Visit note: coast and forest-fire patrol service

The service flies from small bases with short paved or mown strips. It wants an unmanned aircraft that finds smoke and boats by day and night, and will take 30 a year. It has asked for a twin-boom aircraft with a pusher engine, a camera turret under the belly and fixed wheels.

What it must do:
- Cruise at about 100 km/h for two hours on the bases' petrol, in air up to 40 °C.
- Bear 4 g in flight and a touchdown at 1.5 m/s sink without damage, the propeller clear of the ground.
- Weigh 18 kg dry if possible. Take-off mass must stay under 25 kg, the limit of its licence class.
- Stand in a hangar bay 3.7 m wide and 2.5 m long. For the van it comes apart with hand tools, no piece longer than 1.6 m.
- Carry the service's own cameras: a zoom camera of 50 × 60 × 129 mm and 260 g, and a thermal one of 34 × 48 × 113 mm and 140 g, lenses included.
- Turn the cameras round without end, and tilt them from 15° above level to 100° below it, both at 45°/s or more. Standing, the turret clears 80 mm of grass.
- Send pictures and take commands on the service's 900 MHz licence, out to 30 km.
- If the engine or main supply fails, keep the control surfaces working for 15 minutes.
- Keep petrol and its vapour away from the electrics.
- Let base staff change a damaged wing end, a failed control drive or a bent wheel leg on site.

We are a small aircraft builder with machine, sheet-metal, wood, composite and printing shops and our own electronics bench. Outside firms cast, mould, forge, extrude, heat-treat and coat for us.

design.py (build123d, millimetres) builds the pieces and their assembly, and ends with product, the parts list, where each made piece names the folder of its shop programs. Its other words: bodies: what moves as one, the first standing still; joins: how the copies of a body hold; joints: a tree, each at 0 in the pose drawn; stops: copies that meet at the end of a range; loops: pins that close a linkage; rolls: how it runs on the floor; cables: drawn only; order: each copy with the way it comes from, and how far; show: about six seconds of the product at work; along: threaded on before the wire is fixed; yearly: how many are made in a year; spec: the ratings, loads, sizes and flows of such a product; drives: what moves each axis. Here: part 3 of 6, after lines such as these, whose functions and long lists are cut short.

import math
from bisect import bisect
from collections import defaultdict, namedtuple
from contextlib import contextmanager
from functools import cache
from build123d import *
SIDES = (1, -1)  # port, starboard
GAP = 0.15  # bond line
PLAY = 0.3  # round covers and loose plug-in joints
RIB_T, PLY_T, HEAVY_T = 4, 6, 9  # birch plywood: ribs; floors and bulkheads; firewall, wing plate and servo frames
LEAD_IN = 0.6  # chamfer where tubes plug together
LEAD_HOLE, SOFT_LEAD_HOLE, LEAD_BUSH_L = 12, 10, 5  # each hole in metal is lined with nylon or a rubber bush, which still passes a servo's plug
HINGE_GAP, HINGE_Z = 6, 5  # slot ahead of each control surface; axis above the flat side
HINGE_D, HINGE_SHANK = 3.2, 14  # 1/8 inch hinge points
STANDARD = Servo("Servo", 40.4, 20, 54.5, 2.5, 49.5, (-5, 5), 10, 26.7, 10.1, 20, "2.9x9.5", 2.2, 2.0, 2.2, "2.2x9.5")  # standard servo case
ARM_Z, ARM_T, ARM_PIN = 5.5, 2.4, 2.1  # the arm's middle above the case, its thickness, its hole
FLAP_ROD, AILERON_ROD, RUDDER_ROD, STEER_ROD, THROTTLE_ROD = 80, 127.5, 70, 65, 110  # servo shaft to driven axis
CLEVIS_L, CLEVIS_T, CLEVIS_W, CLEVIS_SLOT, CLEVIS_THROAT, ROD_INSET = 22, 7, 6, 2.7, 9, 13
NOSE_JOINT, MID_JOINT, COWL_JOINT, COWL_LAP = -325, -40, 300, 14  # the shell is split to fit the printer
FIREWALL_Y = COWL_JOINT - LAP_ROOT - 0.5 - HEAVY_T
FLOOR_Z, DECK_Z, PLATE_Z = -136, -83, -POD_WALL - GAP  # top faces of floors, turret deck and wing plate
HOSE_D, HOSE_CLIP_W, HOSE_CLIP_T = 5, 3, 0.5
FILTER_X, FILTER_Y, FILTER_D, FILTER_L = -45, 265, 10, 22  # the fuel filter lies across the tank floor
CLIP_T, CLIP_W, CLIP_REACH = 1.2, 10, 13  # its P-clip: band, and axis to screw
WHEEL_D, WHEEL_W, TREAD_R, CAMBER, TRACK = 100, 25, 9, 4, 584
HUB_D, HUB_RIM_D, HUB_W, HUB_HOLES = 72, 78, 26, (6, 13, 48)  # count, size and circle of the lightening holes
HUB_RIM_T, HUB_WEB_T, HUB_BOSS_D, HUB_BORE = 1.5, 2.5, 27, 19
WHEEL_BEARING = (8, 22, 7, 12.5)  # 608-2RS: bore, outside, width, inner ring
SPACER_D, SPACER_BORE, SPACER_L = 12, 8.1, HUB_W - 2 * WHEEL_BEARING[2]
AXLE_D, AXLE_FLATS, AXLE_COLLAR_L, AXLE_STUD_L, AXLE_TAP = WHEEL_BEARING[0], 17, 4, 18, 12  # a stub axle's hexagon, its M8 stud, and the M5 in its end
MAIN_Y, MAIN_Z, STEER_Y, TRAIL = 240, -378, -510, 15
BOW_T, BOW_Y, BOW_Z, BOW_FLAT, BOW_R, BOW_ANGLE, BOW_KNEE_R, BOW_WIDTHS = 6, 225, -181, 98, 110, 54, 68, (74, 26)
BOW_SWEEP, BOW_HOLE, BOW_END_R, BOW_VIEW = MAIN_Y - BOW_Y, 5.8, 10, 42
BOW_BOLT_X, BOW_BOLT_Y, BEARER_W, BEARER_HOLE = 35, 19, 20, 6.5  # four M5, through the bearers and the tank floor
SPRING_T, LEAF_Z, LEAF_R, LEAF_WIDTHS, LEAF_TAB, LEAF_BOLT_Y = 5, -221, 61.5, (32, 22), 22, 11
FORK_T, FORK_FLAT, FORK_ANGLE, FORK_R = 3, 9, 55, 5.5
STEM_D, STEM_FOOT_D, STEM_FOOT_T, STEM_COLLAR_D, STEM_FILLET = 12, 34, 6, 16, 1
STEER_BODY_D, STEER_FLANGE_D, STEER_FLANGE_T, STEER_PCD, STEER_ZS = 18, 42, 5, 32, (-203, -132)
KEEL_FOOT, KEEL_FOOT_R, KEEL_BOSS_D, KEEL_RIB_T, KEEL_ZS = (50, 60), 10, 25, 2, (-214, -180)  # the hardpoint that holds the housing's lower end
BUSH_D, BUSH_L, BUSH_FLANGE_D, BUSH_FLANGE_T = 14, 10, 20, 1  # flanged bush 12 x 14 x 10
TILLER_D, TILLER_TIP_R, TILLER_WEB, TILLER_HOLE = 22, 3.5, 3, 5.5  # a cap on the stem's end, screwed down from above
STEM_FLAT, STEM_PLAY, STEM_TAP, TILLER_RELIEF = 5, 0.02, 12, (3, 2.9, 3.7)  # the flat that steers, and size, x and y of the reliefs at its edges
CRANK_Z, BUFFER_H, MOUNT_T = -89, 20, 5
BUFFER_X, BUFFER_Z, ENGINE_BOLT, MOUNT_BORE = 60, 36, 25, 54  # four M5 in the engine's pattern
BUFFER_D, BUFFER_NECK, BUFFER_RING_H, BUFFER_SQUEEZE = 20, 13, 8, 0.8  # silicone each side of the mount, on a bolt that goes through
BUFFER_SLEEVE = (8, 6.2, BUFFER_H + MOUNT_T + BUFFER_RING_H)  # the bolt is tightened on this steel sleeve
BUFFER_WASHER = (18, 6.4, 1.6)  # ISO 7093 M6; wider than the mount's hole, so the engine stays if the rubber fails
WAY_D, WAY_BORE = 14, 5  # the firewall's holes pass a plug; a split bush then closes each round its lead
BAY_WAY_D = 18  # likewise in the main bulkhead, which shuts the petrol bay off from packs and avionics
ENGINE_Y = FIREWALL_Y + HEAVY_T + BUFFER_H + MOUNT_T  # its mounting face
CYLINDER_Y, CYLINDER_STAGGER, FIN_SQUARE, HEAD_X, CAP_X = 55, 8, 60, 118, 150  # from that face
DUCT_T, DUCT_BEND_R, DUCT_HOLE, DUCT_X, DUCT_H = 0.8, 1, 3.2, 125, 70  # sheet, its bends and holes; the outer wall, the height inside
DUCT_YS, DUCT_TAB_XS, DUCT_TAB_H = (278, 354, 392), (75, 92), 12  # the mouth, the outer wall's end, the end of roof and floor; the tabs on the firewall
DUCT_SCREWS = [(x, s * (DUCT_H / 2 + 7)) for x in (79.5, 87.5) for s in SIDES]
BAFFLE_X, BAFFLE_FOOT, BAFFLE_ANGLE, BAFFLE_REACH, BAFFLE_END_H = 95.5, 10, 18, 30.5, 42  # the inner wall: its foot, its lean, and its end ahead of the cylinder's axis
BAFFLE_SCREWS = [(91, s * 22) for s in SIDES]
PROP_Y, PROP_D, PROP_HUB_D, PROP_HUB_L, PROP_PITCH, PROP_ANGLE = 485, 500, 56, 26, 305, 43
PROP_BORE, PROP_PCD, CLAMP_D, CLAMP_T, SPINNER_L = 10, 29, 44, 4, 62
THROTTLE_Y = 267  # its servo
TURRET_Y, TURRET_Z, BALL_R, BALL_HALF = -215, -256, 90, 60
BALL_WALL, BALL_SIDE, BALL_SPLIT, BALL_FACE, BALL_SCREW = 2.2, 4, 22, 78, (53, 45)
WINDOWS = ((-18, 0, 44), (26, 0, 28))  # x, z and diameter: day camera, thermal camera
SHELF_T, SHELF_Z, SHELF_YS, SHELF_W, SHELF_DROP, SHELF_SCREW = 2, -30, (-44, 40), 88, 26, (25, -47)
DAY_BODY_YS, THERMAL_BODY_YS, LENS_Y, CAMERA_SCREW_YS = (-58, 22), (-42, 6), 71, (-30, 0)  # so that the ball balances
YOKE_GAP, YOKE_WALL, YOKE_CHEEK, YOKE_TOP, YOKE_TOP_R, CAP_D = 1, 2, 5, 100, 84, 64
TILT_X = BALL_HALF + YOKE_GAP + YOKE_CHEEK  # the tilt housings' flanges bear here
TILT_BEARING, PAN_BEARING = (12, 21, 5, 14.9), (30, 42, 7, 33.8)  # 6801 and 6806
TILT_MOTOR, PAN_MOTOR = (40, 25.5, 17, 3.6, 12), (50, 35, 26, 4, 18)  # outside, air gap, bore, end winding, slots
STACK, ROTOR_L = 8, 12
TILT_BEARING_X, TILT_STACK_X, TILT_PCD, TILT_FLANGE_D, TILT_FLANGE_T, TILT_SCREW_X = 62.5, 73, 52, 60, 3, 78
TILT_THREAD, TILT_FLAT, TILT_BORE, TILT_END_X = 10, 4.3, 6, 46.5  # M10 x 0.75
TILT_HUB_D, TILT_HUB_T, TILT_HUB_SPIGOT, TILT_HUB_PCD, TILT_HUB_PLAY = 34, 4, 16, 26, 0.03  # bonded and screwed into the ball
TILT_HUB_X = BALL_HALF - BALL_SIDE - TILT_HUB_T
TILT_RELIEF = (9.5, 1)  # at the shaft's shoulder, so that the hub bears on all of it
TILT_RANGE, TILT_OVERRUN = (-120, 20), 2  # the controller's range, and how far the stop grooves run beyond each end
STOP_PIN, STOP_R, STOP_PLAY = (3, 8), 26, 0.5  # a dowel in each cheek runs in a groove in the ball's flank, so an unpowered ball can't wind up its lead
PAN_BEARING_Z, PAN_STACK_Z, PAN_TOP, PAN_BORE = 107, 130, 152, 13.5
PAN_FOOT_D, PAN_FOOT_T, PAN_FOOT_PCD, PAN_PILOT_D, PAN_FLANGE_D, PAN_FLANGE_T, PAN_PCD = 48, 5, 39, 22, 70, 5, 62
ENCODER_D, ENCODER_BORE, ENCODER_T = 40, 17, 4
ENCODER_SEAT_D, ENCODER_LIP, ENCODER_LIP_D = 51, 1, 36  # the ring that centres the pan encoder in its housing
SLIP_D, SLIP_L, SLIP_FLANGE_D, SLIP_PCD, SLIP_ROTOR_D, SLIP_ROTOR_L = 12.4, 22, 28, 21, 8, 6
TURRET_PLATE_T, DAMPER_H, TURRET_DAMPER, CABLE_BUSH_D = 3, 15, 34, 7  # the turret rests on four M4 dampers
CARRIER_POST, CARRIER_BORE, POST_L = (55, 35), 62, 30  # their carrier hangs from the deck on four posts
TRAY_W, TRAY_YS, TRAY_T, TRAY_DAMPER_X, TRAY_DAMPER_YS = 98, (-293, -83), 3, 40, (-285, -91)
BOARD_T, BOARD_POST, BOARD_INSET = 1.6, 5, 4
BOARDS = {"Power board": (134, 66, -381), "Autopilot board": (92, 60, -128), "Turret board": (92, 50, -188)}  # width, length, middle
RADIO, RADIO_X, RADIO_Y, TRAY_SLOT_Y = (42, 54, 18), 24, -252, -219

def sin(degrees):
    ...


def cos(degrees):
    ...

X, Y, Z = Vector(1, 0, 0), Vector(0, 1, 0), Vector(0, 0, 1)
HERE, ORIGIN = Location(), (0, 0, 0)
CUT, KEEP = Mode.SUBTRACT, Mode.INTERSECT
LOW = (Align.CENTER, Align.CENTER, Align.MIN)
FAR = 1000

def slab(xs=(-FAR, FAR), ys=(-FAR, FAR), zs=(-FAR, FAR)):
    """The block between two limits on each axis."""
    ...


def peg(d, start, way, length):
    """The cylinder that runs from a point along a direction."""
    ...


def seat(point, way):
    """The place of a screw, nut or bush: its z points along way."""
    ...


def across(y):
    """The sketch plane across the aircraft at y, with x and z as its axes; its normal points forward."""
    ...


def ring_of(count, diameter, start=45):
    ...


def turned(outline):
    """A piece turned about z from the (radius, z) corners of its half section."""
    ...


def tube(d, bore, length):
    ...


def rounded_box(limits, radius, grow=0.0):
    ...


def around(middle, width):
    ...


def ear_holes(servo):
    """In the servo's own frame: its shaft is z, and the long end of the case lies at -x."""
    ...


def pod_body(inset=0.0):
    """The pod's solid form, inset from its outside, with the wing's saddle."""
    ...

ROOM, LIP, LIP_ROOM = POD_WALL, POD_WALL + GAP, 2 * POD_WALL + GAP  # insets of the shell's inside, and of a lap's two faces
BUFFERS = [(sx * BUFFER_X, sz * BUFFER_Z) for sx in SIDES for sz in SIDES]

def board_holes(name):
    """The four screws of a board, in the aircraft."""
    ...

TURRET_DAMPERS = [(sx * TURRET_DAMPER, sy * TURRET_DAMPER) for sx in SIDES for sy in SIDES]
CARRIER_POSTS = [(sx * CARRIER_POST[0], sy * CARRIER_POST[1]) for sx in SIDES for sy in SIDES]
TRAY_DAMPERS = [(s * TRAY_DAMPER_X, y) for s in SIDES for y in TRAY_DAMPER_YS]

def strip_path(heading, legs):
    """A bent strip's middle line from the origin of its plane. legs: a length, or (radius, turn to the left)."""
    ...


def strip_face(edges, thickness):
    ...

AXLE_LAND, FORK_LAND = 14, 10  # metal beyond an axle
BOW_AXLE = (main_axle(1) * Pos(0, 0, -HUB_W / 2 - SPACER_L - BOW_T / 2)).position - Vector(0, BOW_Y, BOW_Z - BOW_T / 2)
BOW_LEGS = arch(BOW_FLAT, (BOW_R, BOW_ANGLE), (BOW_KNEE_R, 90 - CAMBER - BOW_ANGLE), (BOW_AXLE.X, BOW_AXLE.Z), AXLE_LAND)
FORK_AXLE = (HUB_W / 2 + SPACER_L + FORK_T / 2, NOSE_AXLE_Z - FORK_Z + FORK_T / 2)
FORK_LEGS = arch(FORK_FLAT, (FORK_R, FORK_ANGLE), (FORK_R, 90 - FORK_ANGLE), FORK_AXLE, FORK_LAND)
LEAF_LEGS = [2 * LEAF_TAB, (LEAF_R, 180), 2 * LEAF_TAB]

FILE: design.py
def bow_side():
    """The main bow's outline, seen square onto its leg. It narrows from the middle of the shoulder to the middle of the knee."""
    top, foot = BOW_WIDTHS
    _, shoulder, _, knee, _ = strip_path(0, BOW_LEGS)
    start, end = ((arc @ 0.5).rotate(Axis.Z, -BOW_VIEW).Y for arc in (shoulder, knee))
    return [corner for s in SIDES for corner in ((s * top / 2, BOW_T), (s * top / 2, start), (BOW_SWEEP + s * foot / 2, end), (BOW_SWEEP + s * foot / 2, -TRACK))[::s]]


def fork_side():
    low = FORK_AXLE[1] - FORK_LAND
    return [(-LEAF_TAB, FORK_T), (LEAF_TAB + 4, FORK_T), (LEAF_TAB + 4, low + 5), (TRAIL + 6, low), (TRAIL - 6, low), (TRAIL - 11, low + 6), (-LEAF_TAB, -25)]


def leaf_front():
    """The nose spring's outline (x, z), seen from ahead."""
    top, foot = LEAF_WIDTHS
    return [(s * x, z) for s in SIDES for x, z in ((top / 2, SPRING_T), (top / 2, -SPRING_T), (foot / 2, SPRING_T - 2 * LEAF_R), (foot / 2, -SPRING_T - 2 * LEAF_R))[::s]]


def arched(legs, thickness, side_view, tilt=0):
    """side_view is seen from the side, or from so many degrees above it."""
    with BuildPart() as piece:
        extrude(Plane.XZ * strip_face(strip_path(0, legs), thickness), 50, both=True)
        with BuildSketch(Plane(origin=ORIGIN, x_dir=Y, z_dir=(cos(tilt), 0, sin(tilt)))):
            Polygon(*side_view, align=None)
        extrude(amount=FAR, both=True, mode=KEEP)
        mirror(about=Plane.YZ)
    return piece.part


def make_main_bow():
    """It gives 42 mm at 5 g, a touchdown at 1.5 m/s. The origin lies in the middle of its flat."""
    with BuildPart() as bow:
        add(arched(BOW_LEGS, BOW_T, bow_side(), BOW_VIEW))
        fillet(bow.edges().sort_by(Axis.Z)[:8].sort_by(SortBy.LENGTH)[:4], BOW_END_R)
        with GridLocations(2 * BOW_BOLT_X, 2 * BOW_BOLT_Y, 2, 2):
            Cylinder(BOW_HOLE / 2, 2 * BOW_T, mode=CUT)
        for s in SIDES:
            with Locations(seat((s * BOW_AXLE.X, BOW_SWEEP, BOW_AXLE.Z), (s * cos(CAMBER), 0, sin(CAMBER)))):
                Cylinder(SPACER_BORE / 2, 2 * BOW_T, mode=CUT)
    return bow.part


def make_nose_fork():
    with BuildPart() as fork:
        add(arched(FORK_LEGS, FORK_T, fork_side()))
        with GridLocations(0, 2 * LEAF_BOLT_Y, 1, 2):
            Cylinder(5.5 / 2, 2 * FORK_T, mode=CUT)
        add(peg(SPACER_BORE, (-50, TRAIL, FORK_AXLE[1]), X, 100), mode=CUT)
    return fork.part


def make_nose_spring():
    """Bowed forward; the origin lies on the steering axis, in the middle of the upper tab."""
    with BuildPart() as spring:
        extrude(Plane.YZ * Pos(LEAF_TAB, 0) * strip_face(strip_path(180, LEAF_LEGS), SPRING_T), 20, both=True)
        with BuildSketch(Plane.XZ):
            Polygon(*leaf_front(), align=None)
        extrude(amount=FAR, both=True, mode=KEEP)
        with GridLocations(0, 2 * LEAF_BOLT_Y, 1, 2):
            Cylinder(5.5 / 2, FAR, mode=CUT)
    return spring.part


HUB_BED = HUB_W / 2 - HUB_RIM_T  # half the width between the rims
HUB_OUTSIDE = [(HUB_RIM_D / 2, -HUB_W / 2), (HUB_RIM_D / 2, -HUB_BED), (HUB_D / 2, -HUB_BED), (HUB_D / 2, HUB_BED), (HUB_RIM_D / 2, HUB_BED), (HUB_RIM_D / 2, HUB_W / 2)]
HUB_SEAT_R = WHEEL_BEARING[1] / 2 + 0.01  # with retaining compound; the clamped inner rings also keep each bearing on its shoulder
HUB_INSIDE = [(HUB_SEAT_R + 0.4, HUB_W / 2), (HUB_SEAT_R, HUB_W / 2 - 0.4), (HUB_SEAT_R, SPACER_L / 2), (HUB_BORE / 2, SPACER_L / 2)]
HUB_DISH = (HUB_D - 2 * HUB_RIM_T, HUB_BOSS_D, (HUB_W - HUB_WEB_T) / 2)


def make_wheel_hub():
    """Aluminium, since the tyre is bonded to it."""
    count, size, circle = HUB_HOLES
    with BuildPart() as hub:
        add(turned(HUB_OUTSIDE + HUB_INSIDE + [(r, -z) for r, z in reversed(HUB_INSIDE)]))
        add([seat(Z * s * HUB_WEB_T / 2, Z * s) * tube(*HUB_DISH) for s in SIDES], mode=CUT)
        with PolarLocations(circle / 2, count):
            Hole(size / 2)
    return hub.part


AXLE_END = SPACER_L + HUB_W - 0.5  # short of the outer bearing's face, so that the screw clamps the inner rings
AXLE_JOURNAL = [(AXLE_D / 2 - 0.41, AXLE_END), (AXLE_D / 2 - 0.01, AXLE_END - 0.4), (AXLE_D / 2 - 0.01, SPACER_L), (SPACER_D / 2, SPACER_L), (AXLE_FLATS / 2 - 0.5, AXLE_COLLAR_L), (0.6 * AXLE_FLATS, AXLE_COLLAR_L)]
AXLE_STUD = [(AXLE_D / 2 - 0.8, -AXLE_STUD_L), (AXLE_D / 2, 0.8 - AXLE_STUD_L), (AXLE_D / 2, 0), (0.6 * AXLE_FLATS, 0)]


def make_stub_axle():
    """Its hexagon stands on the bow's outer face at z = 0, and takes a spanner."""
    with BuildPart() as axle:
        add(turned([(0, -AXLE_STUD_L), *AXLE_STUD, *AXLE_JOURNAL[::-1], (0, AXLE_END)]))  # M8 on the stud
        with BuildSketch():
            RegularPolygon(AXLE_FLATS / 2, 6, major_radius=False)
        extrude(amount=AXLE_END, both=True, mode=KEEP)
        with Locations((0, 0, AXLE_END)):
            Hole(5 / 2, AXLE_TAP)  # M5
    return axle.part


def make_wheel_spacer():
    return tube(SPACER_D, SPACER_BORE, SPACER_L)


STEER_L, STEER_SHOULDER = STEER_ZS[1] - STEER_ZS[0], FLOOR_Z - PLY_T - STEER_ZS[0]
STEER_ARM_Z = FLOOR_Z + STANDARD.up + ARM_Z
TILLER_Z = STEER_ZS[1] + BUSH_FLANGE_T + 0.05
TILLER_H = STEER_ARM_Z + ARM_T / 2 - TILLER_Z
TILLER_SEAT = TILLER_H - TILLER_WEB  # the stem's end bears on the pocket's floor, which sets the leg's end play
STEM_L, STEM_COLLAR_L = TILLER_Z + TILLER_SEAT - LEAF_Z, STEER_ZS[0] - BUSH_FLANGE_T - 0.05 - LEAF_Z
STEM_FLAT_L = TILLER_SEAT + 0.5
STEM_OUTSIDE = [(STEM_FOOT_D / 2 - 0.5, 0), (STEM_FOOT_D / 2, 0.5), (STEM_FOOT_D / 2, STEM_FOOT_T), (STEM_COLLAR_D / 2, STEM_FOOT_T), (STEM_COLLAR_D / 2, STEM_COLLAR_L),
                (STEM_D / 2 - 0.02, STEM_COLLAR_L), (STEM_D / 2 - 0.02, STEM_L - 0.6), (STEM_D / 2 - 0.62, STEM_L)]
STEER_OUTSIDE = [(STEER_BODY_D / 2 - 0.6, 0), (STEER_BODY_D / 2, 0.6), (STEER_BODY_D / 2, STEER_SHOULDER - STEER_FLANGE_T), (STEER_FLANGE_D / 2, STEER_SHOULDER - STEER_FLANGE_T),
                 (STEER_FLANGE_D / 2, STEER_SHOULDER), (STEER_BODY_D / 2, STEER_SHOULDER), (STEER_BODY_D / 2, STEER_L - 0.6), (STEER_BODY_D / 2 - 0.6, STEER_L)]


def make_steering_stem():
    with BuildPart() as stem:
        add(turned([(0, 0), *STEM_OUTSIDE, (0, STEM_L)]))
        fillet(stem.edges().filter_by(GeomType.CIRCLE).filter_by(lambda edge: edge.radius < STEM_D / 2).sort_by(Axis.Z)[0], STEM_FILLET)
        add(slab(ys=(STEM_FLAT, STEM_D), zs=(STEM_L - STEM_FLAT_L, STEM_L)), mode=CUT)
        with Locations((0, 0, STEM_L)):
            Hole(5 / 2, STEM_TAP)  # M5
        with GridLocations(0, 2 * LEAF_BOLT_Y, 1, 2):
            Hole(5 / 2)  # M5
    return stem.part


def make_steering_housing():
    with BuildPart() as housing:
        add(turned([(BUSH_D / 2, 0), *STEER_OUTSIDE, (BUSH_D / 2, STEER_L)]))
        with Locations((0, 0, STEER_SHOULDER)):
            with PolarLocations(STEER_PCD / 2, 4, 45):
                Hole(4 / 2, STEER_FLANGE_T)  # M4
    return housing.part


def make_keel_hardpoint():
    """Bonded round the steering housing and into the nose shell. With the nose floor it takes the leg's moment as a couple."""
    low, high = KEEL_ZS
    with BuildPart() as hardpoint:
        with BuildSketch(Plane.XY.offset(low)):
            with Locations((0, STEER_Y)):
                RectangleRounded(*KEEL_FOOT, KEEL_FOOT_R)
        extrude(amount=high - low)
        add(pod_body(LIP_ROOM), mode=CUT)
        add(peg(KEEL_BOSS_D, (0, STEER_Y, low), Z, high - low))
        for plane, span in zip((across(STEER_Y), Plane.YZ.shift_origin((0, STEER_Y, 0))), KEEL_FOOT):
            with BuildSketch(plane):
                Polygon((-span / 2, low), (span / 2, low), (KEEL_BOSS_D / 2, high), (-KEEL_BOSS_D / 2, high), align=None)
            extrude(amount=KEEL_RIB_T / 2, both=True)
        add(pod_body(LIP), mode=KEEP)
        add([peg(STEER_BODY_D + 2 * GAP, (0, STEER_Y, low), Z, high - low), peg(BUSH_FLANGE_D + 1, (0, STEER_Y, low), Z, STEER_ZS[0] - low)], mode=CUT)
        chamfer(hardpoint.faces().sort_by(Axis.Z)[-1].inner_wires().edges(), LEAD_IN)
    return hardpoint.part


def tiller_outline():
    with BuildSketch() as outline:
        Circle(TILLER_D / 2)
        with Locations((STANDARD.arm / 2, 0)):
            SlotCenterToCenter(STANDARD.arm, 2 * TILLER_TIP_R)
        fillet(outline.vertices().filter_by(lambda v: 0 < v.X < TILLER_D / 2 and abs(v.Y) > 1), 3.2)
    return outline.sketch

def make_tiller():
    relief_d, relief_x, relief_y = TILLER_RELIEF
    with BuildPart() as tiller:
        extrude(Pos(0, 0, TILLER_H) * tiller_outline(), -ARM_T)
        Cylinder(TILLER_D / 2, TILLER_H, align=LOW)
        Hole(TILLER_HOLE / 2)
        with Locations((STANDARD.arm, 0)):
            Hole(ARM_PIN / 2)
        with BuildSketch():
            Circle(STEM_D / 2)
            with Locations((0, STEM_FLAT + STEM_PLAY)):
                Rectangle(STEM_D, STEM_D, align=(Align.CENTER, Align.MIN), mode=CUT)
            with Locations([(s * relief_x, relief_y) for s in SIDES]):
                Circle(relief_d / 2)
        extrude(amount=TILLER_SEAT, mode=CUT)
    return tiller.part


# ---------------------------------------------------------------- Engine installation
ENGINE_BOLTS = [(sx * ENGINE_BOLT, sz * ENGINE_BOLT) for sx in SIDES for sz in SIDES]


def make_engine_mount():
    with BuildPart() as mount:
        with BuildSketch():
            RectangleRounded(2 * ENGINE_BOLT + 20, 2 * ENGINE_BOLT + 20, 10)
            for s in SIDES:
                SlotCenterPoint((0, 0), (BUFFER_X, s * BUFFER_Z), BUFFER_D + 4)
            Circle(MOUNT_BORE / 2, mode=CUT)
            with Locations(BUFFERS):
                Circle(BUFFER_NECK / 2, mode=CUT)
            with Locations(ENGINE_BOLTS):
                Circle(5.5 / 2, mode=CUT)
        extrude(amount=MOUNT_T)
    return mount.part


ENGINE_BAY_Y = FIREWALL_Y + HEAVY_T
DUCT_BEND = DUCT_BEND_R + DUCT_T / 2
DUCT_FOLD_X, DUCT_FOLD_Y = DUCT_X - DUCT_T - DUCT_BEND_R, ENGINE_BAY_Y + DUCT_T + DUCT_BEND_R  # where roof and floor begin to be flat
DUCT_PLAN = [(DUCT_FOLD_X, DUCT_YS[0]), (105.5, DUCT_YS[0]), (103, COWL_JOINT + 1.5), (DUCT_TAB_XS[1], COWL_JOINT + 1.5), (DUCT_TAB_XS[1], DUCT_FOLD_Y), (DUCT_TAB_XS[0], DUCT_FOLD_Y),
             (DUCT_TAB_XS[0], 334), (58, 346), (58, DUCT_YS[2]), (HEAD_X - 8, DUCT_YS[2]), (HEAD_X + 3, DUCT_YS[2] - 11), (HEAD_X + 3, DUCT_YS[1]), (DUCT_FOLD_X, DUCT_YS[1])]
DUCT_WALL_LEGS, DUCT_TAB_LEGS = [DUCT_H / 2 - DUCT_BEND_R, (DUCT_BEND, 90)], [(DUCT_BEND, -90), DUCT_TAB_H - DUCT_T - DUCT_BEND_R]


def make_cooling_duct():
    """The scoop's outer wall, and a roof and a floor that run on over the fins; z = 0 is the cylinder's axis, so one piece serves both sides."""
    with BuildPart() as duct:
        wall = across(DUCT_YS[1]) * Pos(DUCT_X - DUCT_T / 2, 0) * strip_face(strip_path(90, DUCT_WALL_LEGS), DUCT_T)
        extrude(wall, DUCT_YS[1] - DUCT_YS[0], dir=-Y)
        with BuildSketch(Plane.XY.offset(DUCT_H / 2)):
            Polygon(*DUCT_PLAN, align=None)
        extrude(amount=DUCT_T, dir=Z)
        tab = Plane.YZ.offset(DUCT_TAB_XS[0]) * Pos(DUCT_FOLD_Y, (DUCT_H + DUCT_T) / 2) * strip_face(strip_path(180, DUCT_TAB_LEGS), DUCT_T)
        extrude(tab, DUCT_TAB_XS[1] - DUCT_TAB_XS[0], dir=X)
        mirror(about=Plane.XY)
        add([peg(DUCT_HOLE, (x, ENGINE_BAY_Y, z), Y, DUCT_T) for x, z in DUCT_SCREWS], mode=CUT)
    return duct.part


BAFFLE_H = DUCT_H - 1
BAFFLE_SHOULDER = 33  # from its bend; beyond this it narrows, so that the engine's mount passes


def baffle_legs(side):
    """Foot, bend and wall; the wall ends short of that side's fins."""
    end = ENGINE_Y + CYLINDER_Y + side * CYLINDER_STAGGER - BAFFLE_REACH
    return [BAFFLE_FOOT, (DUCT_BEND, BAFFLE_ANGLE - 90), round((end - DUCT_FOLD_Y) / cos(BAFFLE_ANGLE))]


def baffle_corner(side):
    """How much the wall's end loses at the top and at the bottom, and over what length."""
    length = baffle_legs(side)[2] - BAFFLE_SHOULDER
    return (BAFFLE_H - BAFFLE_END_H) / 2 * length / (baffle_legs(1)[2] - BAFFLE_SHOULDER), length


def baffle(side):
    """The duct's inner wall, which spreads the air over all the fins. Drawn on the port side."""
    path, foot = strip_path(180, baffle_legs(side)), Pos(BAFFLE_X, ENGINE_BAY_Y + DUCT_T / 2)
    drop, length = baffle_corner(side)
    with BuildPart() as wall:
        extrude(foot * strip_face(path, DUCT_T), BAFFLE_H / 2, both=True)
        with BuildSketch(Plane(origin=foot.position + path[-1] @ 1, x_dir=path[-1] % 1, z_dir=(path[-1] % 1).cross(Z))):
            for s in SIDES:
                Polygon((0, s * BAFFLE_H / 2), (-length, s * BAFFLE_H / 2), (0, s * (BAFFLE_H / 2 - drop)), align=None)
        extrude(amount=DUCT_T, both=True, mode=CUT)
        add([peg(DUCT_HOLE, (x, ENGINE_BAY_Y, z), Y, DUCT_T) for x, z in BAFFLE_SCREWS], mode=CUT)
    return wall.part


def make_port_baffle():
    return baffle(1)


def make_starboard_baffle():
    return baffle(-1)


def make_propeller_clamp():
    with BuildPart() as clamp:
        with BuildSketch():
            Circle(CLAMP_D / 2)
            Circle(PROP_BORE / 2 + 0.1, mode=CUT)
            with PolarLocations(PROP_PCD / 2, 4, 45):
                Circle(5.3 / 2, mode=CUT)
        extrude(amount=CLAMP_T)
    return clamp.part


PILOT_END, SPINNER_SEAT = 16, 46  # from the propeller's rear face


def make_spinner():
    def cone(wall):
        with BuildSketch(Plane.XZ) as half:
            with BuildLine():
                Polyline((0, SPINNER_L - wall), (0, 0), (PROP_HUB_D / 2 - wall, 0))
                Bezier((PROP_HUB_D / 2 - wall, 0), (PROP_HUB_D / 2 - wall, 0.5 * SPINNER_L), (12 - wall, SPINNER_L - wall), (0, SPINNER_L - wall))
            make_face()
        return half.sketch

    with BuildPart() as spinner:
        revolve(cone(0), Axis.Z)
        revolve(cone(2), Axis.Z, mode=CUT)
        add(peg(13, (0, 0, PILOT_END), Z, SPINNER_L - PILOT_END - 3.5))
        with Locations((0, 0, SPINNER_L)):
            CounterBoreHole(5.3 / 2, 4.6, SPINNER_L - SPINNER_SEAT)
    return spinner.part


BALL_SCREWS = [(sx * BALL_SCREW[0], sz * BALL_SCREW[1]) for sx in SIDES for sz in SIDES]
SHELF_BACK = SHELF_YS[0]
GLASS_T, GLASS_LAP, BALL_GRIP, HUB_SCREW_SINK = 2, 2, 6, 1.8
TILT_HUB_SCREWS = ring_of(4, TILT_HUB_PCD)
TILT_HUB_OUTSIDE = [(TILT_HUB_D / 2, TILT_HUB_X), (TILT_HUB_D / 2, TILT_HUB_X + TILT_HUB_T), (TILT_HUB_SPIGOT / 2, TILT_HUB_X + TILT_HUB_T),
                    (TILT_HUB_SPIGOT / 2, BALL_HALF - 0.5), (TILT_HUB_SPIGOT / 2 - 0.5, BALL_HALF)]


def ball_body(inset=0.0):
    side = BALL_SIDE if inset else 0
    with BuildPart() as ball:
        with BuildSketch(Plane.XZ):
            Circle(BALL_R - inset)
            Rectangle(2 * (BALL_HALF - side), BALL_R, align=(Align.CENTER, Align.MAX), mode=KEEP)
        revolve(axis=Axis.X)
        add(slab(ys=(BALL_FACE - side, FAR)), mode=CUT)
    return ball.part


def make_ball_shell():
    with BuildPart() as shell:
        add(ball_body())
        add(ball_body(BALL_WALL), mode=CUT)
        add([peg(10, (x, BALL_SPLIT, z), -Y, 10) for x, z in BALL_SCREWS])
        add([peg(11, (s * SHELF_SCREW[0], SHELF_BACK, SHELF_SCREW[1]), -Y, 40) & ball_body(1) for s in SIDES])
        add(slab(ys=(BALL_SPLIT, FAR)), mode=CUT)
        add([peg(4, (x, BALL_SPLIT, z), -Y, 10) for x, z in BALL_SCREWS], mode=CUT)
        add([peg(4, (s * SHELF_SCREW[0], SHELF_BACK, SHELF_SCREW[1]), -Y, 9) for s in SIDES], mode=CUT)
        add(peg(TILT_HUB_SPIGOT + GAP, (-BALL_R, 0, 0), X, 2 * BALL_R), mode=CUT)
        with Locations([seat((s * BALL_HALF, y, z), X * s) for s in SIDES for y, z in TILT_HUB_SCREWS]):
            CounterBoreHole(1.7, 3.1, HUB_SCREW_SINK, BALL_SIDE)
        (down, up), (pin_d, pin_l) = TILT_RANGE, STOP_PIN
        with BuildSketch(Plane.YZ.offset(TILT_X - pin_l - STOP_PLAY)):
            SlotArc(Edge.make_circle(STOP_R, start_angle=90 - up - TILT_OVERRUN, end_angle=90 - down + TILT_OVERRUN), pin_d + 2 * STOP_PLAY)
        groove = extrude(amount=BALL_SIDE, mode=CUT)
        mirror(groove, about=Plane.YZ, mode=CUT)
    return shell.part


def make_tilt_hub():
    """Takes a tilt shaft's shoulder, flat and nut, metal on metal; z is the distance from the ball's centre."""
    with BuildPart() as hub:
        add(turned([(0, TILT_HUB_X), *TILT_HUB_OUTSIDE, (0, BALL_HALF)]))
        add(peg(TILT_THREAD + TILT_HUB_PLAY, ORIGIN, Z, BALL_R) & slab(ys=(-FAR, TILT_FLAT + TILT_HUB_PLAY)), mode=CUT)
        with Locations([(x, y, TILT_HUB_X + TILT_HUB_T) for x, y in TILT_HUB_SCREWS]):
            Hole(1.5, TILT_HUB_T)  # M3
    return hub.part


def make_ball_face():
    with BuildPart() as face:
        add(ball_body())
        add(ball_body(BALL_WALL), mode=CUT)
        add([peg(10, (x, BALL_SPLIT, z), Y, 50) & ball_body(1) for x, z in BALL_SCREWS])
        add(slab(ys=(-FAR, BALL_SPLIT)), mode=CUT)
        with Locations([seat((x, BALL_FACE, z), Y) for x, z in BALL_SCREWS]):
            CounterBoreHole(1.7, 3.2, BALL_FACE - BALL_SPLIT - BALL_GRIP)
        for x, z, d in WINDOWS:
            with Locations(seat((x, BALL_FACE, z), Y)):
                CounterBoreHole(d / 2 - GLASS_LAP, d / 2 + GAP, GLASS_T + GAP)
    return face.part


CAMERA_SCREWS = [(x, y) for x, _, _ in WINDOWS for y in CAMERA_SCREW_YS]
SHELF_R = 1.5 * SHELF_T
SHELF_LEGS = [SHELF_YS[1] - SHELF_BACK - SHELF_T / 2 - SHELF_R, (SHELF_R, 90), SHELF_DROP - SHELF_T / 2 - SHELF_R]


def make_camera_shelf():
    with BuildPart() as shelf:
        extrude(Plane.YZ * Pos(SHELF_YS[1], SHELF_Z - SHELF_T / 2) * strip_face(strip_path(180, SHELF_LEGS), SHELF_T), SHELF_W / 2, both=True)
        add([peg(3.4, (x, y, SHELF_Z), -Z, SHELF_T) for x, y in CAMERA_SCREWS], mode=CUT)
        add([peg(3.4, (s * SHELF_SCREW[0], SHELF_BACK, SHELF_SCREW[1]), Y, SHELF_T) for s in SIDES], mode=CUT)
    return shelf.part


@cache
def yoke_body(inset=0.0):
    with BuildPart() as body:
        with BuildSketch(Plane.YZ):
            with BuildLine():
                Polyline((YOKE_TOP_R - inset, YOKE_TOP - inset), (0, YOKE_TOP - inset), (0, inset - BALL_R))
                ThreePointArc((0, inset - BALL_R), ((BALL_R - inset) * cos(45), (inset - BALL_R) * sin(45)), (BALL_R - inset, 0))
                TangentArc((BALL_R - inset, 0), (YOKE_TOP_R - inset, YOKE_TOP - inset), tangent=(0, 1))
            make_face()
        revolve(axis=Axis.Z)
    return body.part


TILT_SCREWS = ring_of(4, TILT_PCD)
YOKE_THROAT = BALL_R + 1.5


def make_yoke():
    """Two hollow cheeks under a hollow disc; the leads run inside them."""
    inner_x = BALL_HALF + YOKE_GAP
    with BuildPart() as yoke:
        add(yoke_body())
        walls = slab((-inner_x - YOKE_WALL, inner_x + YOKE_WALL), zs=(-FAR, YOKE_THROAT + YOKE_WALL))
        add(yoke_body(YOKE_WALL).cut(walls, peg(TILT_FLANGE_D, (-TILT_X, 0, 0), X, 2 * TILT_X), peg(PAN_FOOT_D + 4, (0, 0, 0), Z, FAR)), mode=CUT)
        add(slab((-inner_x, inner_x), zs=(-FAR, YOKE_THROAT)), mode=CUT)
        add(slab((-PAN_FOOT_D, PAN_FOOT_D), (-5, 5), (YOKE_THROAT + 1, YOKE_TOP - YOKE_WALL - 0.2)), mode=CUT)
        add(peg(PAN_PILOT_D + 0.2, (0, 0, YOKE_TOP), -Z, 5), mode=CUT)
        with Locations([seat((x, y, YOKE_THROAT), -Z) for x, y in ring_of(4, PAN_FOOT_PCD)]):
            CounterBoreHole(1.7, 3.1, 3.5, 12)
        for s in SIDES:
            add([peg(CAP_D + PLAY, (s * TILT_X, 0, 0), X * s, 30), peg(28.2, (0, 0, 0), X * s, BALL_R)], mode=CUT)
            add([peg(4, (s * TILT_X, y, z), -X * s, YOKE_CHEEK) for y, z in TILT_SCREWS], mode=CUT)
            add(peg(STOP_PIN[0] + GAP, (s * TILT_X, 0, STOP_R), -X * s, YOKE_CHEEK), mode=CUT)
    return yoke.part


def make_yoke_cap():
    """The port cap; turned half round it is the other one."""
    foot = TILT_X + TILT_FLANGE_T
    with BuildPart() as cap:
        add(yoke_body() & peg(CAP_D, (foot, 0, 0), X, 30))
        add(yoke_body(YOKE_WALL), mode=CUT)
        add([peg(7.6, (foot, y, z), X, 30) & yoke_body(1) for y, z in TILT_SCREWS])
        with Locations([seat((BALL_R, y, z), X) for y, z in TILT_SCREWS]):
            CounterBoreHole(1.7, 2.95, BALL_R - TILT_SCREW_X)
    return cap.part


def seat_radius(bearing):
    """A housing bore that holds an outer ring with retaining compound."""
    return bearing[1] / 2 + 0.012


TILT_NOSE_X, TILT_CUP_X = BALL_HALF + YOKE_GAP + 0.2, TILT_STACK_X + STACK + 0.5
TILT_HOUSING_OUTSIDE = [(13.6, TILT_NOSE_X), (14, TILT_NOSE_X + 0.4), (14, TILT_X), (TILT_FLANGE_D / 2, TILT_X), (TILT_FLANGE_D / 2, TILT_X + TILT_FLANGE_T),
                        (21.8, TILT_X + TILT_FLANGE_T), (21.8, TILT_CUP_X)]
TILT_HOUSING_INSIDE = [(TILT_MOTOR[0] / 2 + 0.42, TILT_CUP_X), (TILT_MOTOR[0] / 2 + 0.02, TILT_CUP_X - 0.4), (TILT_MOTOR[0] / 2 + 0.02, TILT_STACK_X), (19, TILT_STACK_X), (19, 68.2),
                       (seat_radius(TILT_BEARING) + 0.4, 68.2), (seat_radius(TILT_BEARING), 67.8), (seat_radius(TILT_BEARING), TILT_BEARING_X), (9, TILT_BEARING_X), (9, TILT_NOSE_X)]


def make_tilt_housing():
    """z is the distance from the ball's centre, as on the tilt shafts."""
    with BuildPart() as housing:
        add(turned(TILT_HOUSING_OUTSIDE + TILT_HOUSING_INSIDE))
        with Locations(TILT_SCREWS):
            Hole(1.7, FAR)
    return housing.part


def tilt_shaft_outside(rotor_x, rotor_l):
    """Thread and the hub's seat, journal, collar, and the seat of a rotor or encoder ring."""
    thread, journal, collar, hub = TILT_THREAD / 2, TILT_BEARING[0] / 2 - 0.012, TILT_BEARING_X + TILT_BEARING[2], TILT_MOTOR[2] / 2 - 0.015
    return [(thread - 0.6, TILT_END_X), (thread, TILT_END_X + 0.6), (thread, BALL_HALF), (journal - 0.3, BALL_HALF), (journal, BALL_HALF + 0.3), (journal, collar), (7.2, collar), (7.2, collar + 1.5),
            (10, collar + 1.5), (10, rotor_x), (hub, rotor_x), (hub, rotor_x + rotor_l - 0.4), (hub - 0.4, rotor_x + rotor_l)]


MOTOR_SHAFT_OUTSIDE = tilt_shaft_outside(TILT_STACK_X + (STACK - ROTOR_L) / 2, ROTOR_L)
CABLE_SHAFT_OUTSIDE = tilt_shaft_outside(TILT_STACK_X, ENCODER_T)


def tilt_shaft(outside):
    with BuildPart() as shaft:
        add(turned([(TILT_BORE / 2, TILT_END_X), *outside, (TILT_BORE / 2, outside[-1][1])]))
        add(slab(ys=(TILT_FLAT, FAR), zs=(0, BALL_HALF)), mode=CUT)
        d, width = TILT_RELIEF
        add(Pos(0, 0, BALL_HALF - width) * tube(TILT_HUB_D, d, width), mode=CUT)
    return shaft.part


def make_tilt_motor_shaft():
    return tilt_shaft(MOTOR_SHAFT_OUTSIDE)


def make_tilt_cable_shaft():
    return tilt_shaft(CABLE_SHAFT_OUTSIDE)


PAN_CLIP_Z, PAN_CLIP_T = PAN_BEARING_Z + 2 * PAN_BEARING[2], 1.5
PAN_ROTOR_Z, PAN_ENCODER_Z = PAN_STACK_Z + (STACK - ROTOR_L) / 2, PAN_TOP - GAP - ENCODER_T
PAN_JOURNAL, PAN_HUB, PAN_NECK = PAN_BEARING[0] / 2 - 0.012, PAN_MOTOR[2] / 2 - 0.015, ENCODER_BORE / 2 - 0.015
PAN_SHAFT_OUTSIDE = [(PAN_PILOT_D / 2, YOKE_TOP - 1.5), (PAN_PILOT_D / 2, YOKE_TOP), (PAN_FOOT_D / 2, YOKE_TOP), (PAN_FOOT_D / 2, YOKE_TOP + PAN_FOOT_T), (16.7, YOKE_TOP + PAN_FOOT_T),
                     (16.7, PAN_BEARING_Z), (PAN_JOURNAL, PAN_BEARING_Z), (PAN_JOURNAL, PAN_ROTOR_Z - 0.5), (PAN_JOURNAL - 0.5, PAN_ROTOR_Z), (PAN_HUB, PAN_ROTOR_Z),
                     (PAN_HUB, PAN_ROTOR_Z + ROTOR_L - 0.4), (PAN_HUB - 0.4, PAN_ROTOR_Z + ROTOR_L), (10, PAN_ROTOR_Z + ROTOR_L), (10, PAN_ENCODER_Z), (PAN_NECK, PAN_ENCODER_Z), (PAN_NECK, PAN_TOP - 0.6)]
PAN_GROOVE = (28.6, PAN_CLIP_Z, PAN_CLIP_Z + PAN_CLIP_T + 0.1)  # DIN 471 30 x 1.5


def make_pan_shaft():
    d, low, high = PAN_GROOVE
    with BuildPart() as shaft:
        add(turned([(PAN_BORE / 2, YOKE_TOP - 1.5), *PAN_SHAFT_OUTSIDE, (PAN_BORE / 2, PAN_TOP - 0.6)]))
        add(Pos(0, 0, low) * tube(PAN_FOOT_D, d, high - low), mode=CUT)
        with Locations((0, 0, YOKE_TOP + PAN_FOOT_T)):
            with PolarLocations(PAN_FOOT_PCD / 2, 4, 45):
                Hole(1.5, PAN_FOOT_T)  # M3
    return shaft.part


PAN_FOOT_Z = PAN_BEARING_Z - 1.5
PAN_HOUSING_OUTSIDE = [(23.5, PAN_FOOT_Z), (24, PAN_FOOT_Z + 0.5), (24, PAN_CLIP_Z - 3), (27, PAN_CLIP_Z), (27, PAN_TOP - PAN_FLANGE_T), (PAN_FLANGE_D / 2, PAN_TOP - PAN_FLANGE_T), (PAN_FLANGE_D / 2, PAN_TOP)]
ENCODER_SEAT_Z = PAN_ENCODER_Z - ENCODER_LIP
PAN_HOUSING_INSIDE = [(ENCODER_SEAT_D / 2 + 0.4, PAN_TOP), (ENCODER_SEAT_D / 2, PAN_TOP - 0.4), (ENCODER_SEAT_D / 2, ENCODER_SEAT_Z), (PAN_MOTOR[0] / 2 + 0.02, ENCODER_SEAT_Z),
                      (PAN_MOTOR[0] / 2 + 0.02, PAN_STACK_Z), (24, PAN_STACK_Z), (24, PAN_CLIP_Z + 0.5),
                      (seat_radius(PAN_BEARING) + 0.5, PAN_CLIP_Z + 0.5), (seat_radius(PAN_BEARING), PAN_CLIP_Z), (seat_radius(PAN_BEARING), PAN_BEARING_Z), (19.5, PAN_BEARING_Z), (19.5, PAN_FOOT_Z)]


def make_pan_housing():
    with BuildPart() as housing:
        add(turned(PAN_HOUSING_OUTSIDE + PAN_HOUSING_INSIDE))
        with Locations((0, 0, PAN_TOP)):
            with PolarLocations(PAN_PCD / 2, 4):
                Hole(1.5, PAN_FLANGE_T)  # M3
    return housing.part


PAN_LEADS = [(s * 22.3, TRAY_SLOT_Y - TURRET_Y) for s in SIDES]  # the encoder's and the motor's leads rise here
ENCODER_SEAT_OUTSIDE = [(ENCODER_SEAT_D / 2 - 0.315, ENCODER_SEAT_Z), (ENCODER_SEAT_D / 2 - 0.015, ENCODER_SEAT_Z + 0.3), (ENCODER_SEAT_D / 2 - 0.015, PAN_TOP - GAP)]
ENCODER_SEAT_INSIDE = [(ENCODER_D / 2 + 0.32, PAN_TOP - GAP), (ENCODER_D / 2 + 0.02, PAN_TOP - GAP - 0.3), (ENCODER_D / 2 + 0.02, PAN_ENCODER_Z), (ENCODER_LIP_D / 2, PAN_ENCODER_Z), (ENCODER_LIP_D / 2, ENCODER_SEAT_Z)]
ENCODER_SEAT_WAYS = [(math.copysign(21.5, x), y, 5) for x, y in PAN_LEADS]  # they open into the bore, at the reader's rim


def make_encoder_seat():
    with BuildPart() as ring:
        add(turned(ENCODER_SEAT_OUTSIDE + ENCODER_SEAT_INSIDE))
        add([peg(d, (x, y, ENCODER_SEAT_Z), Z, 2 * ENCODER_T) for x, y, d in ENCODER_SEAT_WAYS], mode=CUT)
    return ring.part


def make_turret_plate():
    with BuildPart() as plate:
        with BuildSketch():
            Circle(PAN_FLANGE_D / 2 + 2)
            for angle in (45, 135):
                SlotCenterToCenter(2 * math.hypot(TURRET_DAMPER, TURRET_DAMPER), 15, rotation=angle)
            Circle(PAN_BORE / 2 + GAP, mode=CUT)
            with Locations(TURRET_DAMPERS):
                Circle(4.3 / 2, mode=CUT)
            with PolarLocations(PAN_PCD / 2, 4):
                Circle(3.4 / 2, mode=CUT)
            with PolarLocations(SLIP_PCD / 2, 3, 30):
                Circle(3 / 2, mode=CUT)  # M3
            with Locations(PAN_LEADS):
                Circle(CABLE_BUSH_D / 2, mode=CUT)
        extrude(amount=TURRET_PLATE_T)
    return plate.part


def make_turret_carrier():
    with BuildPart() as carrier:
        with BuildSketch():
            RectangleRounded(2 * CARRIER_POST[0] + 14, 2 * CARRIER_POST[1] + 14, 7)
            Circle(CARRIER_BORE / 2, mode=CUT)
            with Locations(TURRET_DAMPERS + CARRIER_POSTS):
                Circle(4.3 / 2, mode=CUT)
        extrude(amount=-TURRET_PLATE_T)
    return carrier.part


# ---------------------------------------------------------------- Avionics
RADIO_TAPS = [s * (RADIO[1] / 2 - 8) for s in SIDES]
RADIO_SCREWS = [(s * RADIO_X, RADIO_Y + y) for s in SIDES for y in RADIO_TAPS]
TRAY_BOARDS = ("Autopilot board", "Turret board")


def make_avionics_tray():
    with BuildPart() as tray:
        with BuildSketch():
            add(rounded_box(((-TRAY_W / 2, TRAY_W / 2), TRAY_YS), 6))
            for name in TRAY_BOARDS:
                width, length, y = BOARDS[name]
                with Locations((0, y)):
                    RectangleRounded(width - 26, length - 16, 5, mode=CUT)
                with Locations(board_holes(name)):
                    Circle(3 / 2, mode=CUT)  # M3
            with Locations((0, TRAY_SLOT_Y)):
                SlotOverall(58, 10, mode=CUT)
            with Locations(TRAY_DAMPERS):
                Circle(4.3 / 2, mode=CUT)
            with Locations(RADIO_SCREWS):
                Circle(3.4 / 2, mode=CUT)
        extrude(amount=-TRAY_T)
    return tray.part


def bare_board(name):
    width, length, _ = BOARDS[name]
    with BuildPart() as board:
        with BuildSketch():
            RectangleRounded(width, length, 3)
            with GridLocations(width - 2 * BOARD_INSET, length - 2 * BOARD_INSET, 2, 2):
                Circle(3.2 / 2, mode=CUT)
        extrude(amount=BOARD_T)
    return board.part


def make_power_board():
    return bare_board("Power board")


def make_autopilot_board():
    return bare_board("Autopilot board")


def make_turret_board():
    return bare_board("Turret board")


# ---------------------------------------------------------------- Bought parts
HEADS = {"ISO4762": {2: (3.8, 2), 3: (5.5, 3), 4: (7, 4), 5: (8.5, 5), 6: (10, 6), 8: (13, 8)}, "ISO7380": {3: (5.7, 1.65), 4: (7.6, 2.2), 5: (9.5, 2.75)}, "TAPPING": {2.2: (4.2, 1.8), 2.9: (5.5, 2.4)}}
NUTS = {"ISO4032 M3": (3, 5.5, 2.4, 2.4), "ISO10511 M4": (4, 7, 3.2, 5), "ISO7040 M5": (5, 8, 4.7, 6.2), "ISO7040 M8": (8, 13, 6.8, 9.2), "ISO4035 M10x0.75": (10, 16, 5, 5)}
WASHERS = {4: (4.3, 9, 0.8), 5: (5.3, 10, 1), 6: (6.4, 12, 1.6)}


def screw_standard(name):
    kind, size = name.rsplit(" ", 1)
    return {"Screw": "ISO4762", "Button screw": "ISO7380", "Tapping screw": "TAPPING"}[kind], size


def make_screw(name):
    standard, size = screw_standard(name)
    d, length = (float(v) for v in size.lstrip("M").split("x"))
    head_d, head_h = HEADS[standard][d]
    point, crown = (0.8 * d, 0.4 * d) if standard == "TAPPING" else (0.12 * d, 0.12 * d), {"ISO4762": (0.9, 0.91), "ISO7380": (0.3, 0.45), "TAPPING": (0.58, 0.65)}[standard]
    with BuildPart() as screw:
        add(turned([(0, -length), (d / 2 - point[1], -length), (d / 2, point[0] - length), (d / 2, 0), (head_d / 2, 0), (head_d / 2, head_h * crown[0]), (head_d / 2 * crown[1], head_h), (0, head_h)]))
        with BuildSketch(Plane.XY.offset(head_h)):
            if standard == "TAPPING":
                for angle in (0, 90):
                    Rectangle(0.8 * d, 0.2 * d, rotation=angle)
            else:
                RegularPolygon((0.4 if standard == "ISO4762" else 0.31) * d, 6, major_radius=False)
        extrude(amount=-0.55 * head_h, mode=CUT)
    return screw.part


def nut(d, flats, height, collar):
    with BuildPart() as piece:
        with BuildSketch():
            RegularPolygon(flats / 2, 6, major_radius=False)
        extrude(amount=height)
        Cylinder(0.46 * flats, collar, align=LOW)
        Hole(d / 2)
    return piece.part


def make_nut(name):
    return nut(*NUTS[name])


def make_carrier_post():
    flats, depth = 7, 10
    with BuildPart() as post:
        Cylinder(0.59 * flats, POST_L, align=LOW)
        chamfer(post.edges().filter_by(GeomType.CIRCLE), 0.08 * flats)
        with BuildSketch():
            RegularPolygon(flats / 2, 6, major_radius=False, rotation=30)
        extrude(amount=POST_L, mode=KEEP)
        with Locations((0, 0, 0), (0, 0, POST_L - depth)):
            Cylinder(4 / 2, depth, align=LOW, mode=CUT)  # M4
    return post.part


def make_washer(d):
    bore, outside, thickness = WASHERS[d]
    return tube(outside, bore, thickness)


def make_insert(d, length):
    return turned([(d / 2, 0), (d / 2, -length), (d / 2 + 0.5, -length), (d / 2 + 0.5, 0)])


def make_rod(d, length):
    """A threaded rod, from z = 0 down."""
    return turned([(0, 0), (0, -length), (0.38 * d, -length), (d / 2, 0.12 * d - length), (d / 2, 0)])


def make_spring_pin(d, length):
    """Slotted, from z = 0 down."""
    wall = d / 5
    with BuildPart() as pin:
        add(turned([(d / 2 - wall, 0), (d / 2 - wall, -length), (d / 2 - wall / 2, -length), (d / 2, wall - length), (d / 2, -wall), (d / 2 - wall / 2, 0)]))
        add(slab(around(0, 0.6 * wall), (-d, 0)), mode=CUT)
    return pin.part


def make_dowel(d, length):
    edge = d / 10
    return turned([(0, 0), (d / 2 - edge, 0), (d / 2, edge), (d / 2, length - edge), (d / 2 - edge, length), (0, length)])


TEE_NUTS = {6: (19, 1.3, 7.7, 7.7), 5: (17, 1.2, BEARER_HOLE, 8.8)}  # flange, its thickness, barrel, its length


def make_tee_nut(d):
    flange, thickness, barrel, length = TEE_NUTS[d]
    return turned([(d / 2, thickness), (d / 2, -length), (barrel / 2, -length), (barrel / 2, 0), (flange / 2, 0), (flange / 2, thickness)])


def make_inner_ring(bearing):
    return tube(bearing[3], bearing[0], bearing[2])


def make_outer_ring(bearing):
    _, outside, width, inner = bearing
    shield = outside / 2 - 0.14 * (outside - inner)
    return turned([(inner / 2 + 0.05, 0.3), (shield, 0.3), (shield, 0), (outside / 2, 0), (outside / 2, width), (shield, width), (shield, width - 0.3), (inner / 2 + 0.05, width - 0.3)])


def make_stem_bush():
    """Its mouth clears the fillet at the stem's shoulder."""
    bore, outside, end = STEM_D / 2 + 0.02, BUSH_D / 2 + 0.01, BUSH_FLANGE_T - BUSH_L
    return turned([(bore + STEM_FILLET, BUSH_FLANGE_T), (bore, BUSH_FLANGE_T - STEM_FILLET), (bore, end), (outside, end), (outside, 0), (BUSH_FLANGE_D / 2, 0), (BUSH_FLANGE_D / 2, BUSH_FLANGE_T)])


def make_cable_bush():
    seat_r = CABLE_BUSH_D / 2 + 0.2
    return turned([(2, 1.5), (2, -TURRET_PLATE_T), (seat_r, -TURRET_PLATE_T), (seat_r, 0), (5, 0), (5, 1.5)])


def make_lead_bush():
    return tube(LEAD_HOLE + 0.4, SOFT_LEAD_HOLE, LEAD_BUSH_L)


def split_bush(hole, bore, wall):
    """Split, to close round its lead; the flange lies on z = 0."""
    seat_r, flange_r = hole / 2 + 0.2, hole / 2 + 2
    with BuildPart() as bush:
        add(turned([(bore / 2, 1.5), (bore / 2, -wall), (seat_r, -wall), (seat_r, 0), (flange_r, 0), (flange_r, 1.5)]))
        add(slab(around(0, 0.2), (0, hole)), mode=CUT)
    return bush.part


def make_firewall_bush():
    return split_bush(WAY_D, WAY_BORE, HEAVY_T)


def make_bulkhead_bush(bore):
    return split_bush(BAY_WAY_D, bore, PLY_T)


def make_hose_clip():
    """A band with one ear, pinched shut; z is the hose."""
    outside = HOSE_D / 2 + HOSE_CLIP_T
    with BuildPart() as clip:
        with BuildSketch():
            Circle(outside)
            Rectangle(outside + 1.5, 4 * HOSE_CLIP_T, align=(Align.MIN, Align.CENTER))
            Circle(HOSE_D / 2 - 0.03, mode=CUT)
        extrude(amount=HOSE_CLIP_W / 2, both=True)
    return clip.part


def make_filter_clip():
    """The filter lies along y; the screw stands at +x."""
    axis_z = CLIP_T + FILTER_D / 2
    with BuildPart() as clip:
        with BuildSketch(Plane.XZ):
            with Locations((0, axis_z)):
                Circle(axis_z)
            Rectangle(CLIP_REACH + CLIP_W / 2, 2 * CLIP_T, align=(Align.MIN, Align.MIN))
            with Locations((0, axis_z)):
                Circle(FILTER_D / 2 - 0.1, mode=CUT)
        extrude(amount=CLIP_W / 2, both=True)
        add(peg(3.2, (CLIP_REACH, 0, 0), Z, 2 * CLIP_T), mode=CUT)
    return clip.part


def make_pan_circlip():
    with BuildPart() as clip:
        with BuildSketch():
            with Locations((0.8, 0)):
                Circle(PAN_GROOVE[0] / 2 + 2.4)
            Circle(PAN_GROOVE[0] / 2, mode=CUT)
            Rectangle(20, 2, align=(Align.MAX, Align.CENTER), mode=CUT)
        extrude(amount=PAN_CLIP_T)
    return clip.part


def make_tyre():
    """Drawn as it sits between the hub's rims, on its bond line. The bond bears 0.2 MPa at 25 m/s."""
    with BuildPart() as tyre:
        with BuildSketch(Plane.XZ) as section:
            bore = [(HUB_RIM_D / 2, -WHEEL_W / 2), *HUB_OUTSIDE[1:-1], (HUB_RIM_D / 2, WHEEL_W / 2)]
            Polygon(*((r + 0.05, z) for r, z in bore), (WHEEL_D / 2, WHEEL_W / 2), (WHEEL_D / 2, -WHEEL_W / 2), align=None)
            fillet(section.vertices().group_by(Axis.X)[-1], TREAD_R)
        revolve(axis=Axis.Z)
    return tyre.part


def make_servo_case(servo):
    """The ears' underside lies on z = 0, and the shaft on the z axis."""
    middle = servo.nose - servo.length / 2
    with BuildPart() as case:
        with BuildSketch(Plane.XY.offset(-servo.down)):
            with Locations((middle, 0)):
                RectangleRounded(servo.length, servo.width, 1)
        extrude(amount=servo.down + servo.up)
        with BuildSketch():
            with Locations((middle, 0)):
                RectangleRounded(servo.ears, servo.width - 0.4, 1.5)
            with Locations(ear_holes(servo)):
                Circle(0.72 * servo.pilot, mode=CUT)
        extrude(amount=servo.ear_t)
        with Locations((0, 0, servo.up)):
            Cylinder(0.33 * servo.width + 0.8, 1.4, align=LOW)
            Cylinder(0.15 * servo.width + 0.55, 10, mode=CUT)
    return case.part


def make_servo_arm(servo, saver=False):
    """The output shaft with its arm along +x; the steering servo's arm has a spring collar that gives under a shock."""
    arm_z, hub = servo.up + ARM_Z, 0.17 * servo.width + 1.6
    with BuildPart() as output:
        with BuildSketch(Plane.XY.offset(arm_z - ARM_T / 2)):
            Circle(hub - 0.2)
            with Locations((servo.arm, 0)):
                Circle(3)
            make_hull()
            with Locations((servo.arm, 0)):
                Circle(ARM_PIN / 2, mode=CUT)
        extrude(amount=ARM_T)
        add(peg(2 * hub + 6 * saver, (0, 0, servo.up + 1.5), Z, ARM_Z + 0.3 + 5 * saver))
        add(peg(0.3 * servo.width + 1, (0, 0, servo.up - 4.95), Z, 7))
    return output.part


def make_clevis():
    """The pin is z; the far prong is tapped M2, the shank M3."""
    with BuildPart() as clevis:
        with BuildSketch():
            Circle(CLEVIS_W / 2)
            Rectangle(CLEVIS_THROAT + 3, CLEVIS_W, align=(Align.MIN, Align.CENTER))
        extrude(amount=CLEVIS_T / 2, both=True)
        add(peg(CLEVIS_W - 0.4, (CLEVIS_THROAT, 0, 0), X, CLEVIS_L - CLEVIS_THROAT))
        add(slab((-FAR, CLEVIS_THROAT), zs=(-CLEVIS_SLOT / 2, CLEVIS_SLOT / 2)), mode=CUT)
        add([peg(3, (CLEVIS_L, 0, 0), -X, CLEVIS_L - CLEVIS_THROAT - 1), peg(2, (0, 0, 0), -Z, CLEVIS_T), peg(ARM_PIN, (0, 0, 0), Z, CLEVIS_T)], mode=CUT)
    return clevis.part

def make_hinge_fork():
    """The pin is x; the shank points forward."""
    with BuildPart() as fork:
        add([peg(HINGE_GAP - 0.6, (-3, 0, 0), X, 6), slab((-3, 3), (-HINGE_GAP / 2, 0), (-1.7, 1.7))])
        add(peg(HINGE_D, (0, -HINGE_GAP / 2, 0), -Y, HINGE_SHANK))
        add(slab((-1.2, 1.2), (-HINGE_GAP / 2 + 0.5, FAR)), mode=CUT)
        add(peg(1.2, (-2, 0, 0), X, 4))
    return fork.part


def make_hinge_eye():
    with BuildPart() as eye:
        add([peg(3.6, (-1.1, 0, 0), X, 2.2), slab((-1.1, 1.1), (0, HINGE_GAP / 2), (-1.1, 1.1))])
        add(peg(HINGE_D, (0, HINGE_GAP / 2, 0), Y, HINGE_SHANK))
        add(peg(1.28, (-2, 0, 0), X, 4), mode=CUT)
    return eye.part


def make_buffer(d, waist, height, thread, stud):
    """A rubber mount between two plates: with studs, or with holes tapped one diameter deep."""
    with BuildPart() as mount:
        add(turned([(0, 0), (d / 2, 0), (d / 2, 1.5), (waist / 2, height / 2), (d / 2, height - 1.5), (d / 2, height), (0, height)]))
        if stud:
            add(peg(thread, (0, 0, -stud), Z, height + 2 * stud))
        else:
            add([peg(thread, (0, 0, 0), Z, thread), peg(thread, (0, 0, height), -Z, thread)], mode=CUT)
    return mount.part


def make_engine_buffer():
    """From the firewall at z = 0; its neck passes the mount. It and its ring are drawn as they are before the bolt squeezes them."""
    bore, flange = BUFFER_SLEEVE[0] / 2, BUFFER_WASHER[2]
    return turned([(bore, flange), (BUFFER_D / 2, flange), (BUFFER_D / 2, BUFFER_H + BUFFER_SQUEEZE), (BUFFER_NECK / 2, BUFFER_H + BUFFER_SQUEEZE), (BUFFER_NECK / 2, BUFFER_H + MOUNT_T - BUFFER_SQUEEZE), (bore, BUFFER_H + MOUNT_T - BUFFER_SQUEEZE)])


def make_buffer_ring():
    return tube(BUFFER_WASHER[0], BUFFER_SLEEVE[0], BUFFER_RING_H + BUFFER_SQUEEZE)


def make_buffer_sleeve():
    d, bore, length = BUFFER_SLEEVE
    return turned([(bore / 2, 0), (BUFFER_D / 2, 0), (BUFFER_D / 2, BUFFER_WASHER[2]), (d / 2, BUFFER_WASHER[2]), (d / 2, length), (bore / 2, length)])


HUB_Y, CARB_Y = PROP_Y - ENGINE_Y, THROTTLE_Y + THROTTLE_ROD - ENGINE_Y
CARB_NIPPLE = Vector(-12, CARB_Y - 23, -46)  # its tip
CYLINDERS = [(s, CYLINDER_Y + s * CYLINDER_STAGGER) for s in SIDES]


def make_crankcase():
    """The opposed twin, from its mounting face; y is the crankshaft."""
    with BuildPart() as engine:
        with BuildSketch(across(8)):
            RectangleRounded(2 * ENGINE_BOLT + 14, 2 * ENGINE_BOLT + 14, 7)
            with Locations(ENGINE_BOLTS):
                Circle(5 / 2, mode=CUT)  # M5
        extrude(amount=8)
        with BuildSketch():
            Polygon((0, 8), (28, 8), (30, 14), (30, 92), (21, 108), (17, HUB_Y - 15), (0, HUB_Y - 15), align=None)
        revolve(axis=Axis.Y)
        for s, y in CYLINDERS:
            add([peg(42, (0, y, 0), X * s, HEAD_X - 1), slab((0, s * 36), (y - 24, y + 24), (-24, 24))])
            for k in range(10):  # cooling fins
                with BuildSketch(Plane.YZ.offset(s * (HEAD_X - 1 - 6 * k))):
                    with Locations((y, 0)):
                        RectangleRounded(FIN_SQUARE - k, FIN_SQUARE - k, 12)
                extrude(amount=1, both=True)
            add(peg(12, (s * HEAD_X, y, 0), X * s, 10))  # spark plug
        add(peg(15.1, (0, 0, 0), Y, HUB_Y), mode=CUT)
    return engine.part


def make_crankshaft():
    with BuildPart() as shaft:
        add(peg(15, (0, -21, 0), Y, HUB_Y + 10))
        add([peg(CLAMP_D, (0, HUB_Y - 14.9, 0), Y, 14.9), peg(PROP_BORE - 0.05, (0, HUB_Y, 0), Y, PROP_HUB_L + PILOT_END)])
        add([peg(5, (x, HUB_Y, z), -Y, 13) for x, z in ring_of(4, PROP_PCD)], mode=CUT)  # M5
        add(peg(5, (0, HUB_Y + PROP_HUB_L + PILOT_END, 0), -Y, 14), mode=CUT)  # M5
    return shaft.part


def make_generator_stator():
    with BuildPart() as stator:
        with BuildSketch(across(0)):
            Circle(12)
            with PolarLocations(15, 12):
                Rectangle(9, 4.5)
            Circle(8, mode=CUT)
        extrude(amount=17)
    return stator.part


def make_generator_rotor():
    with BuildPart() as bell:
        add(peg(48, (0, -6.5, 0), -Y, 14.5))
        add([peg(40.5, (0, -6.5, 0), -Y, 11.5), peg(15, (0, 0, 0), -Y, 30)], mode=CUT)
    return bell.part
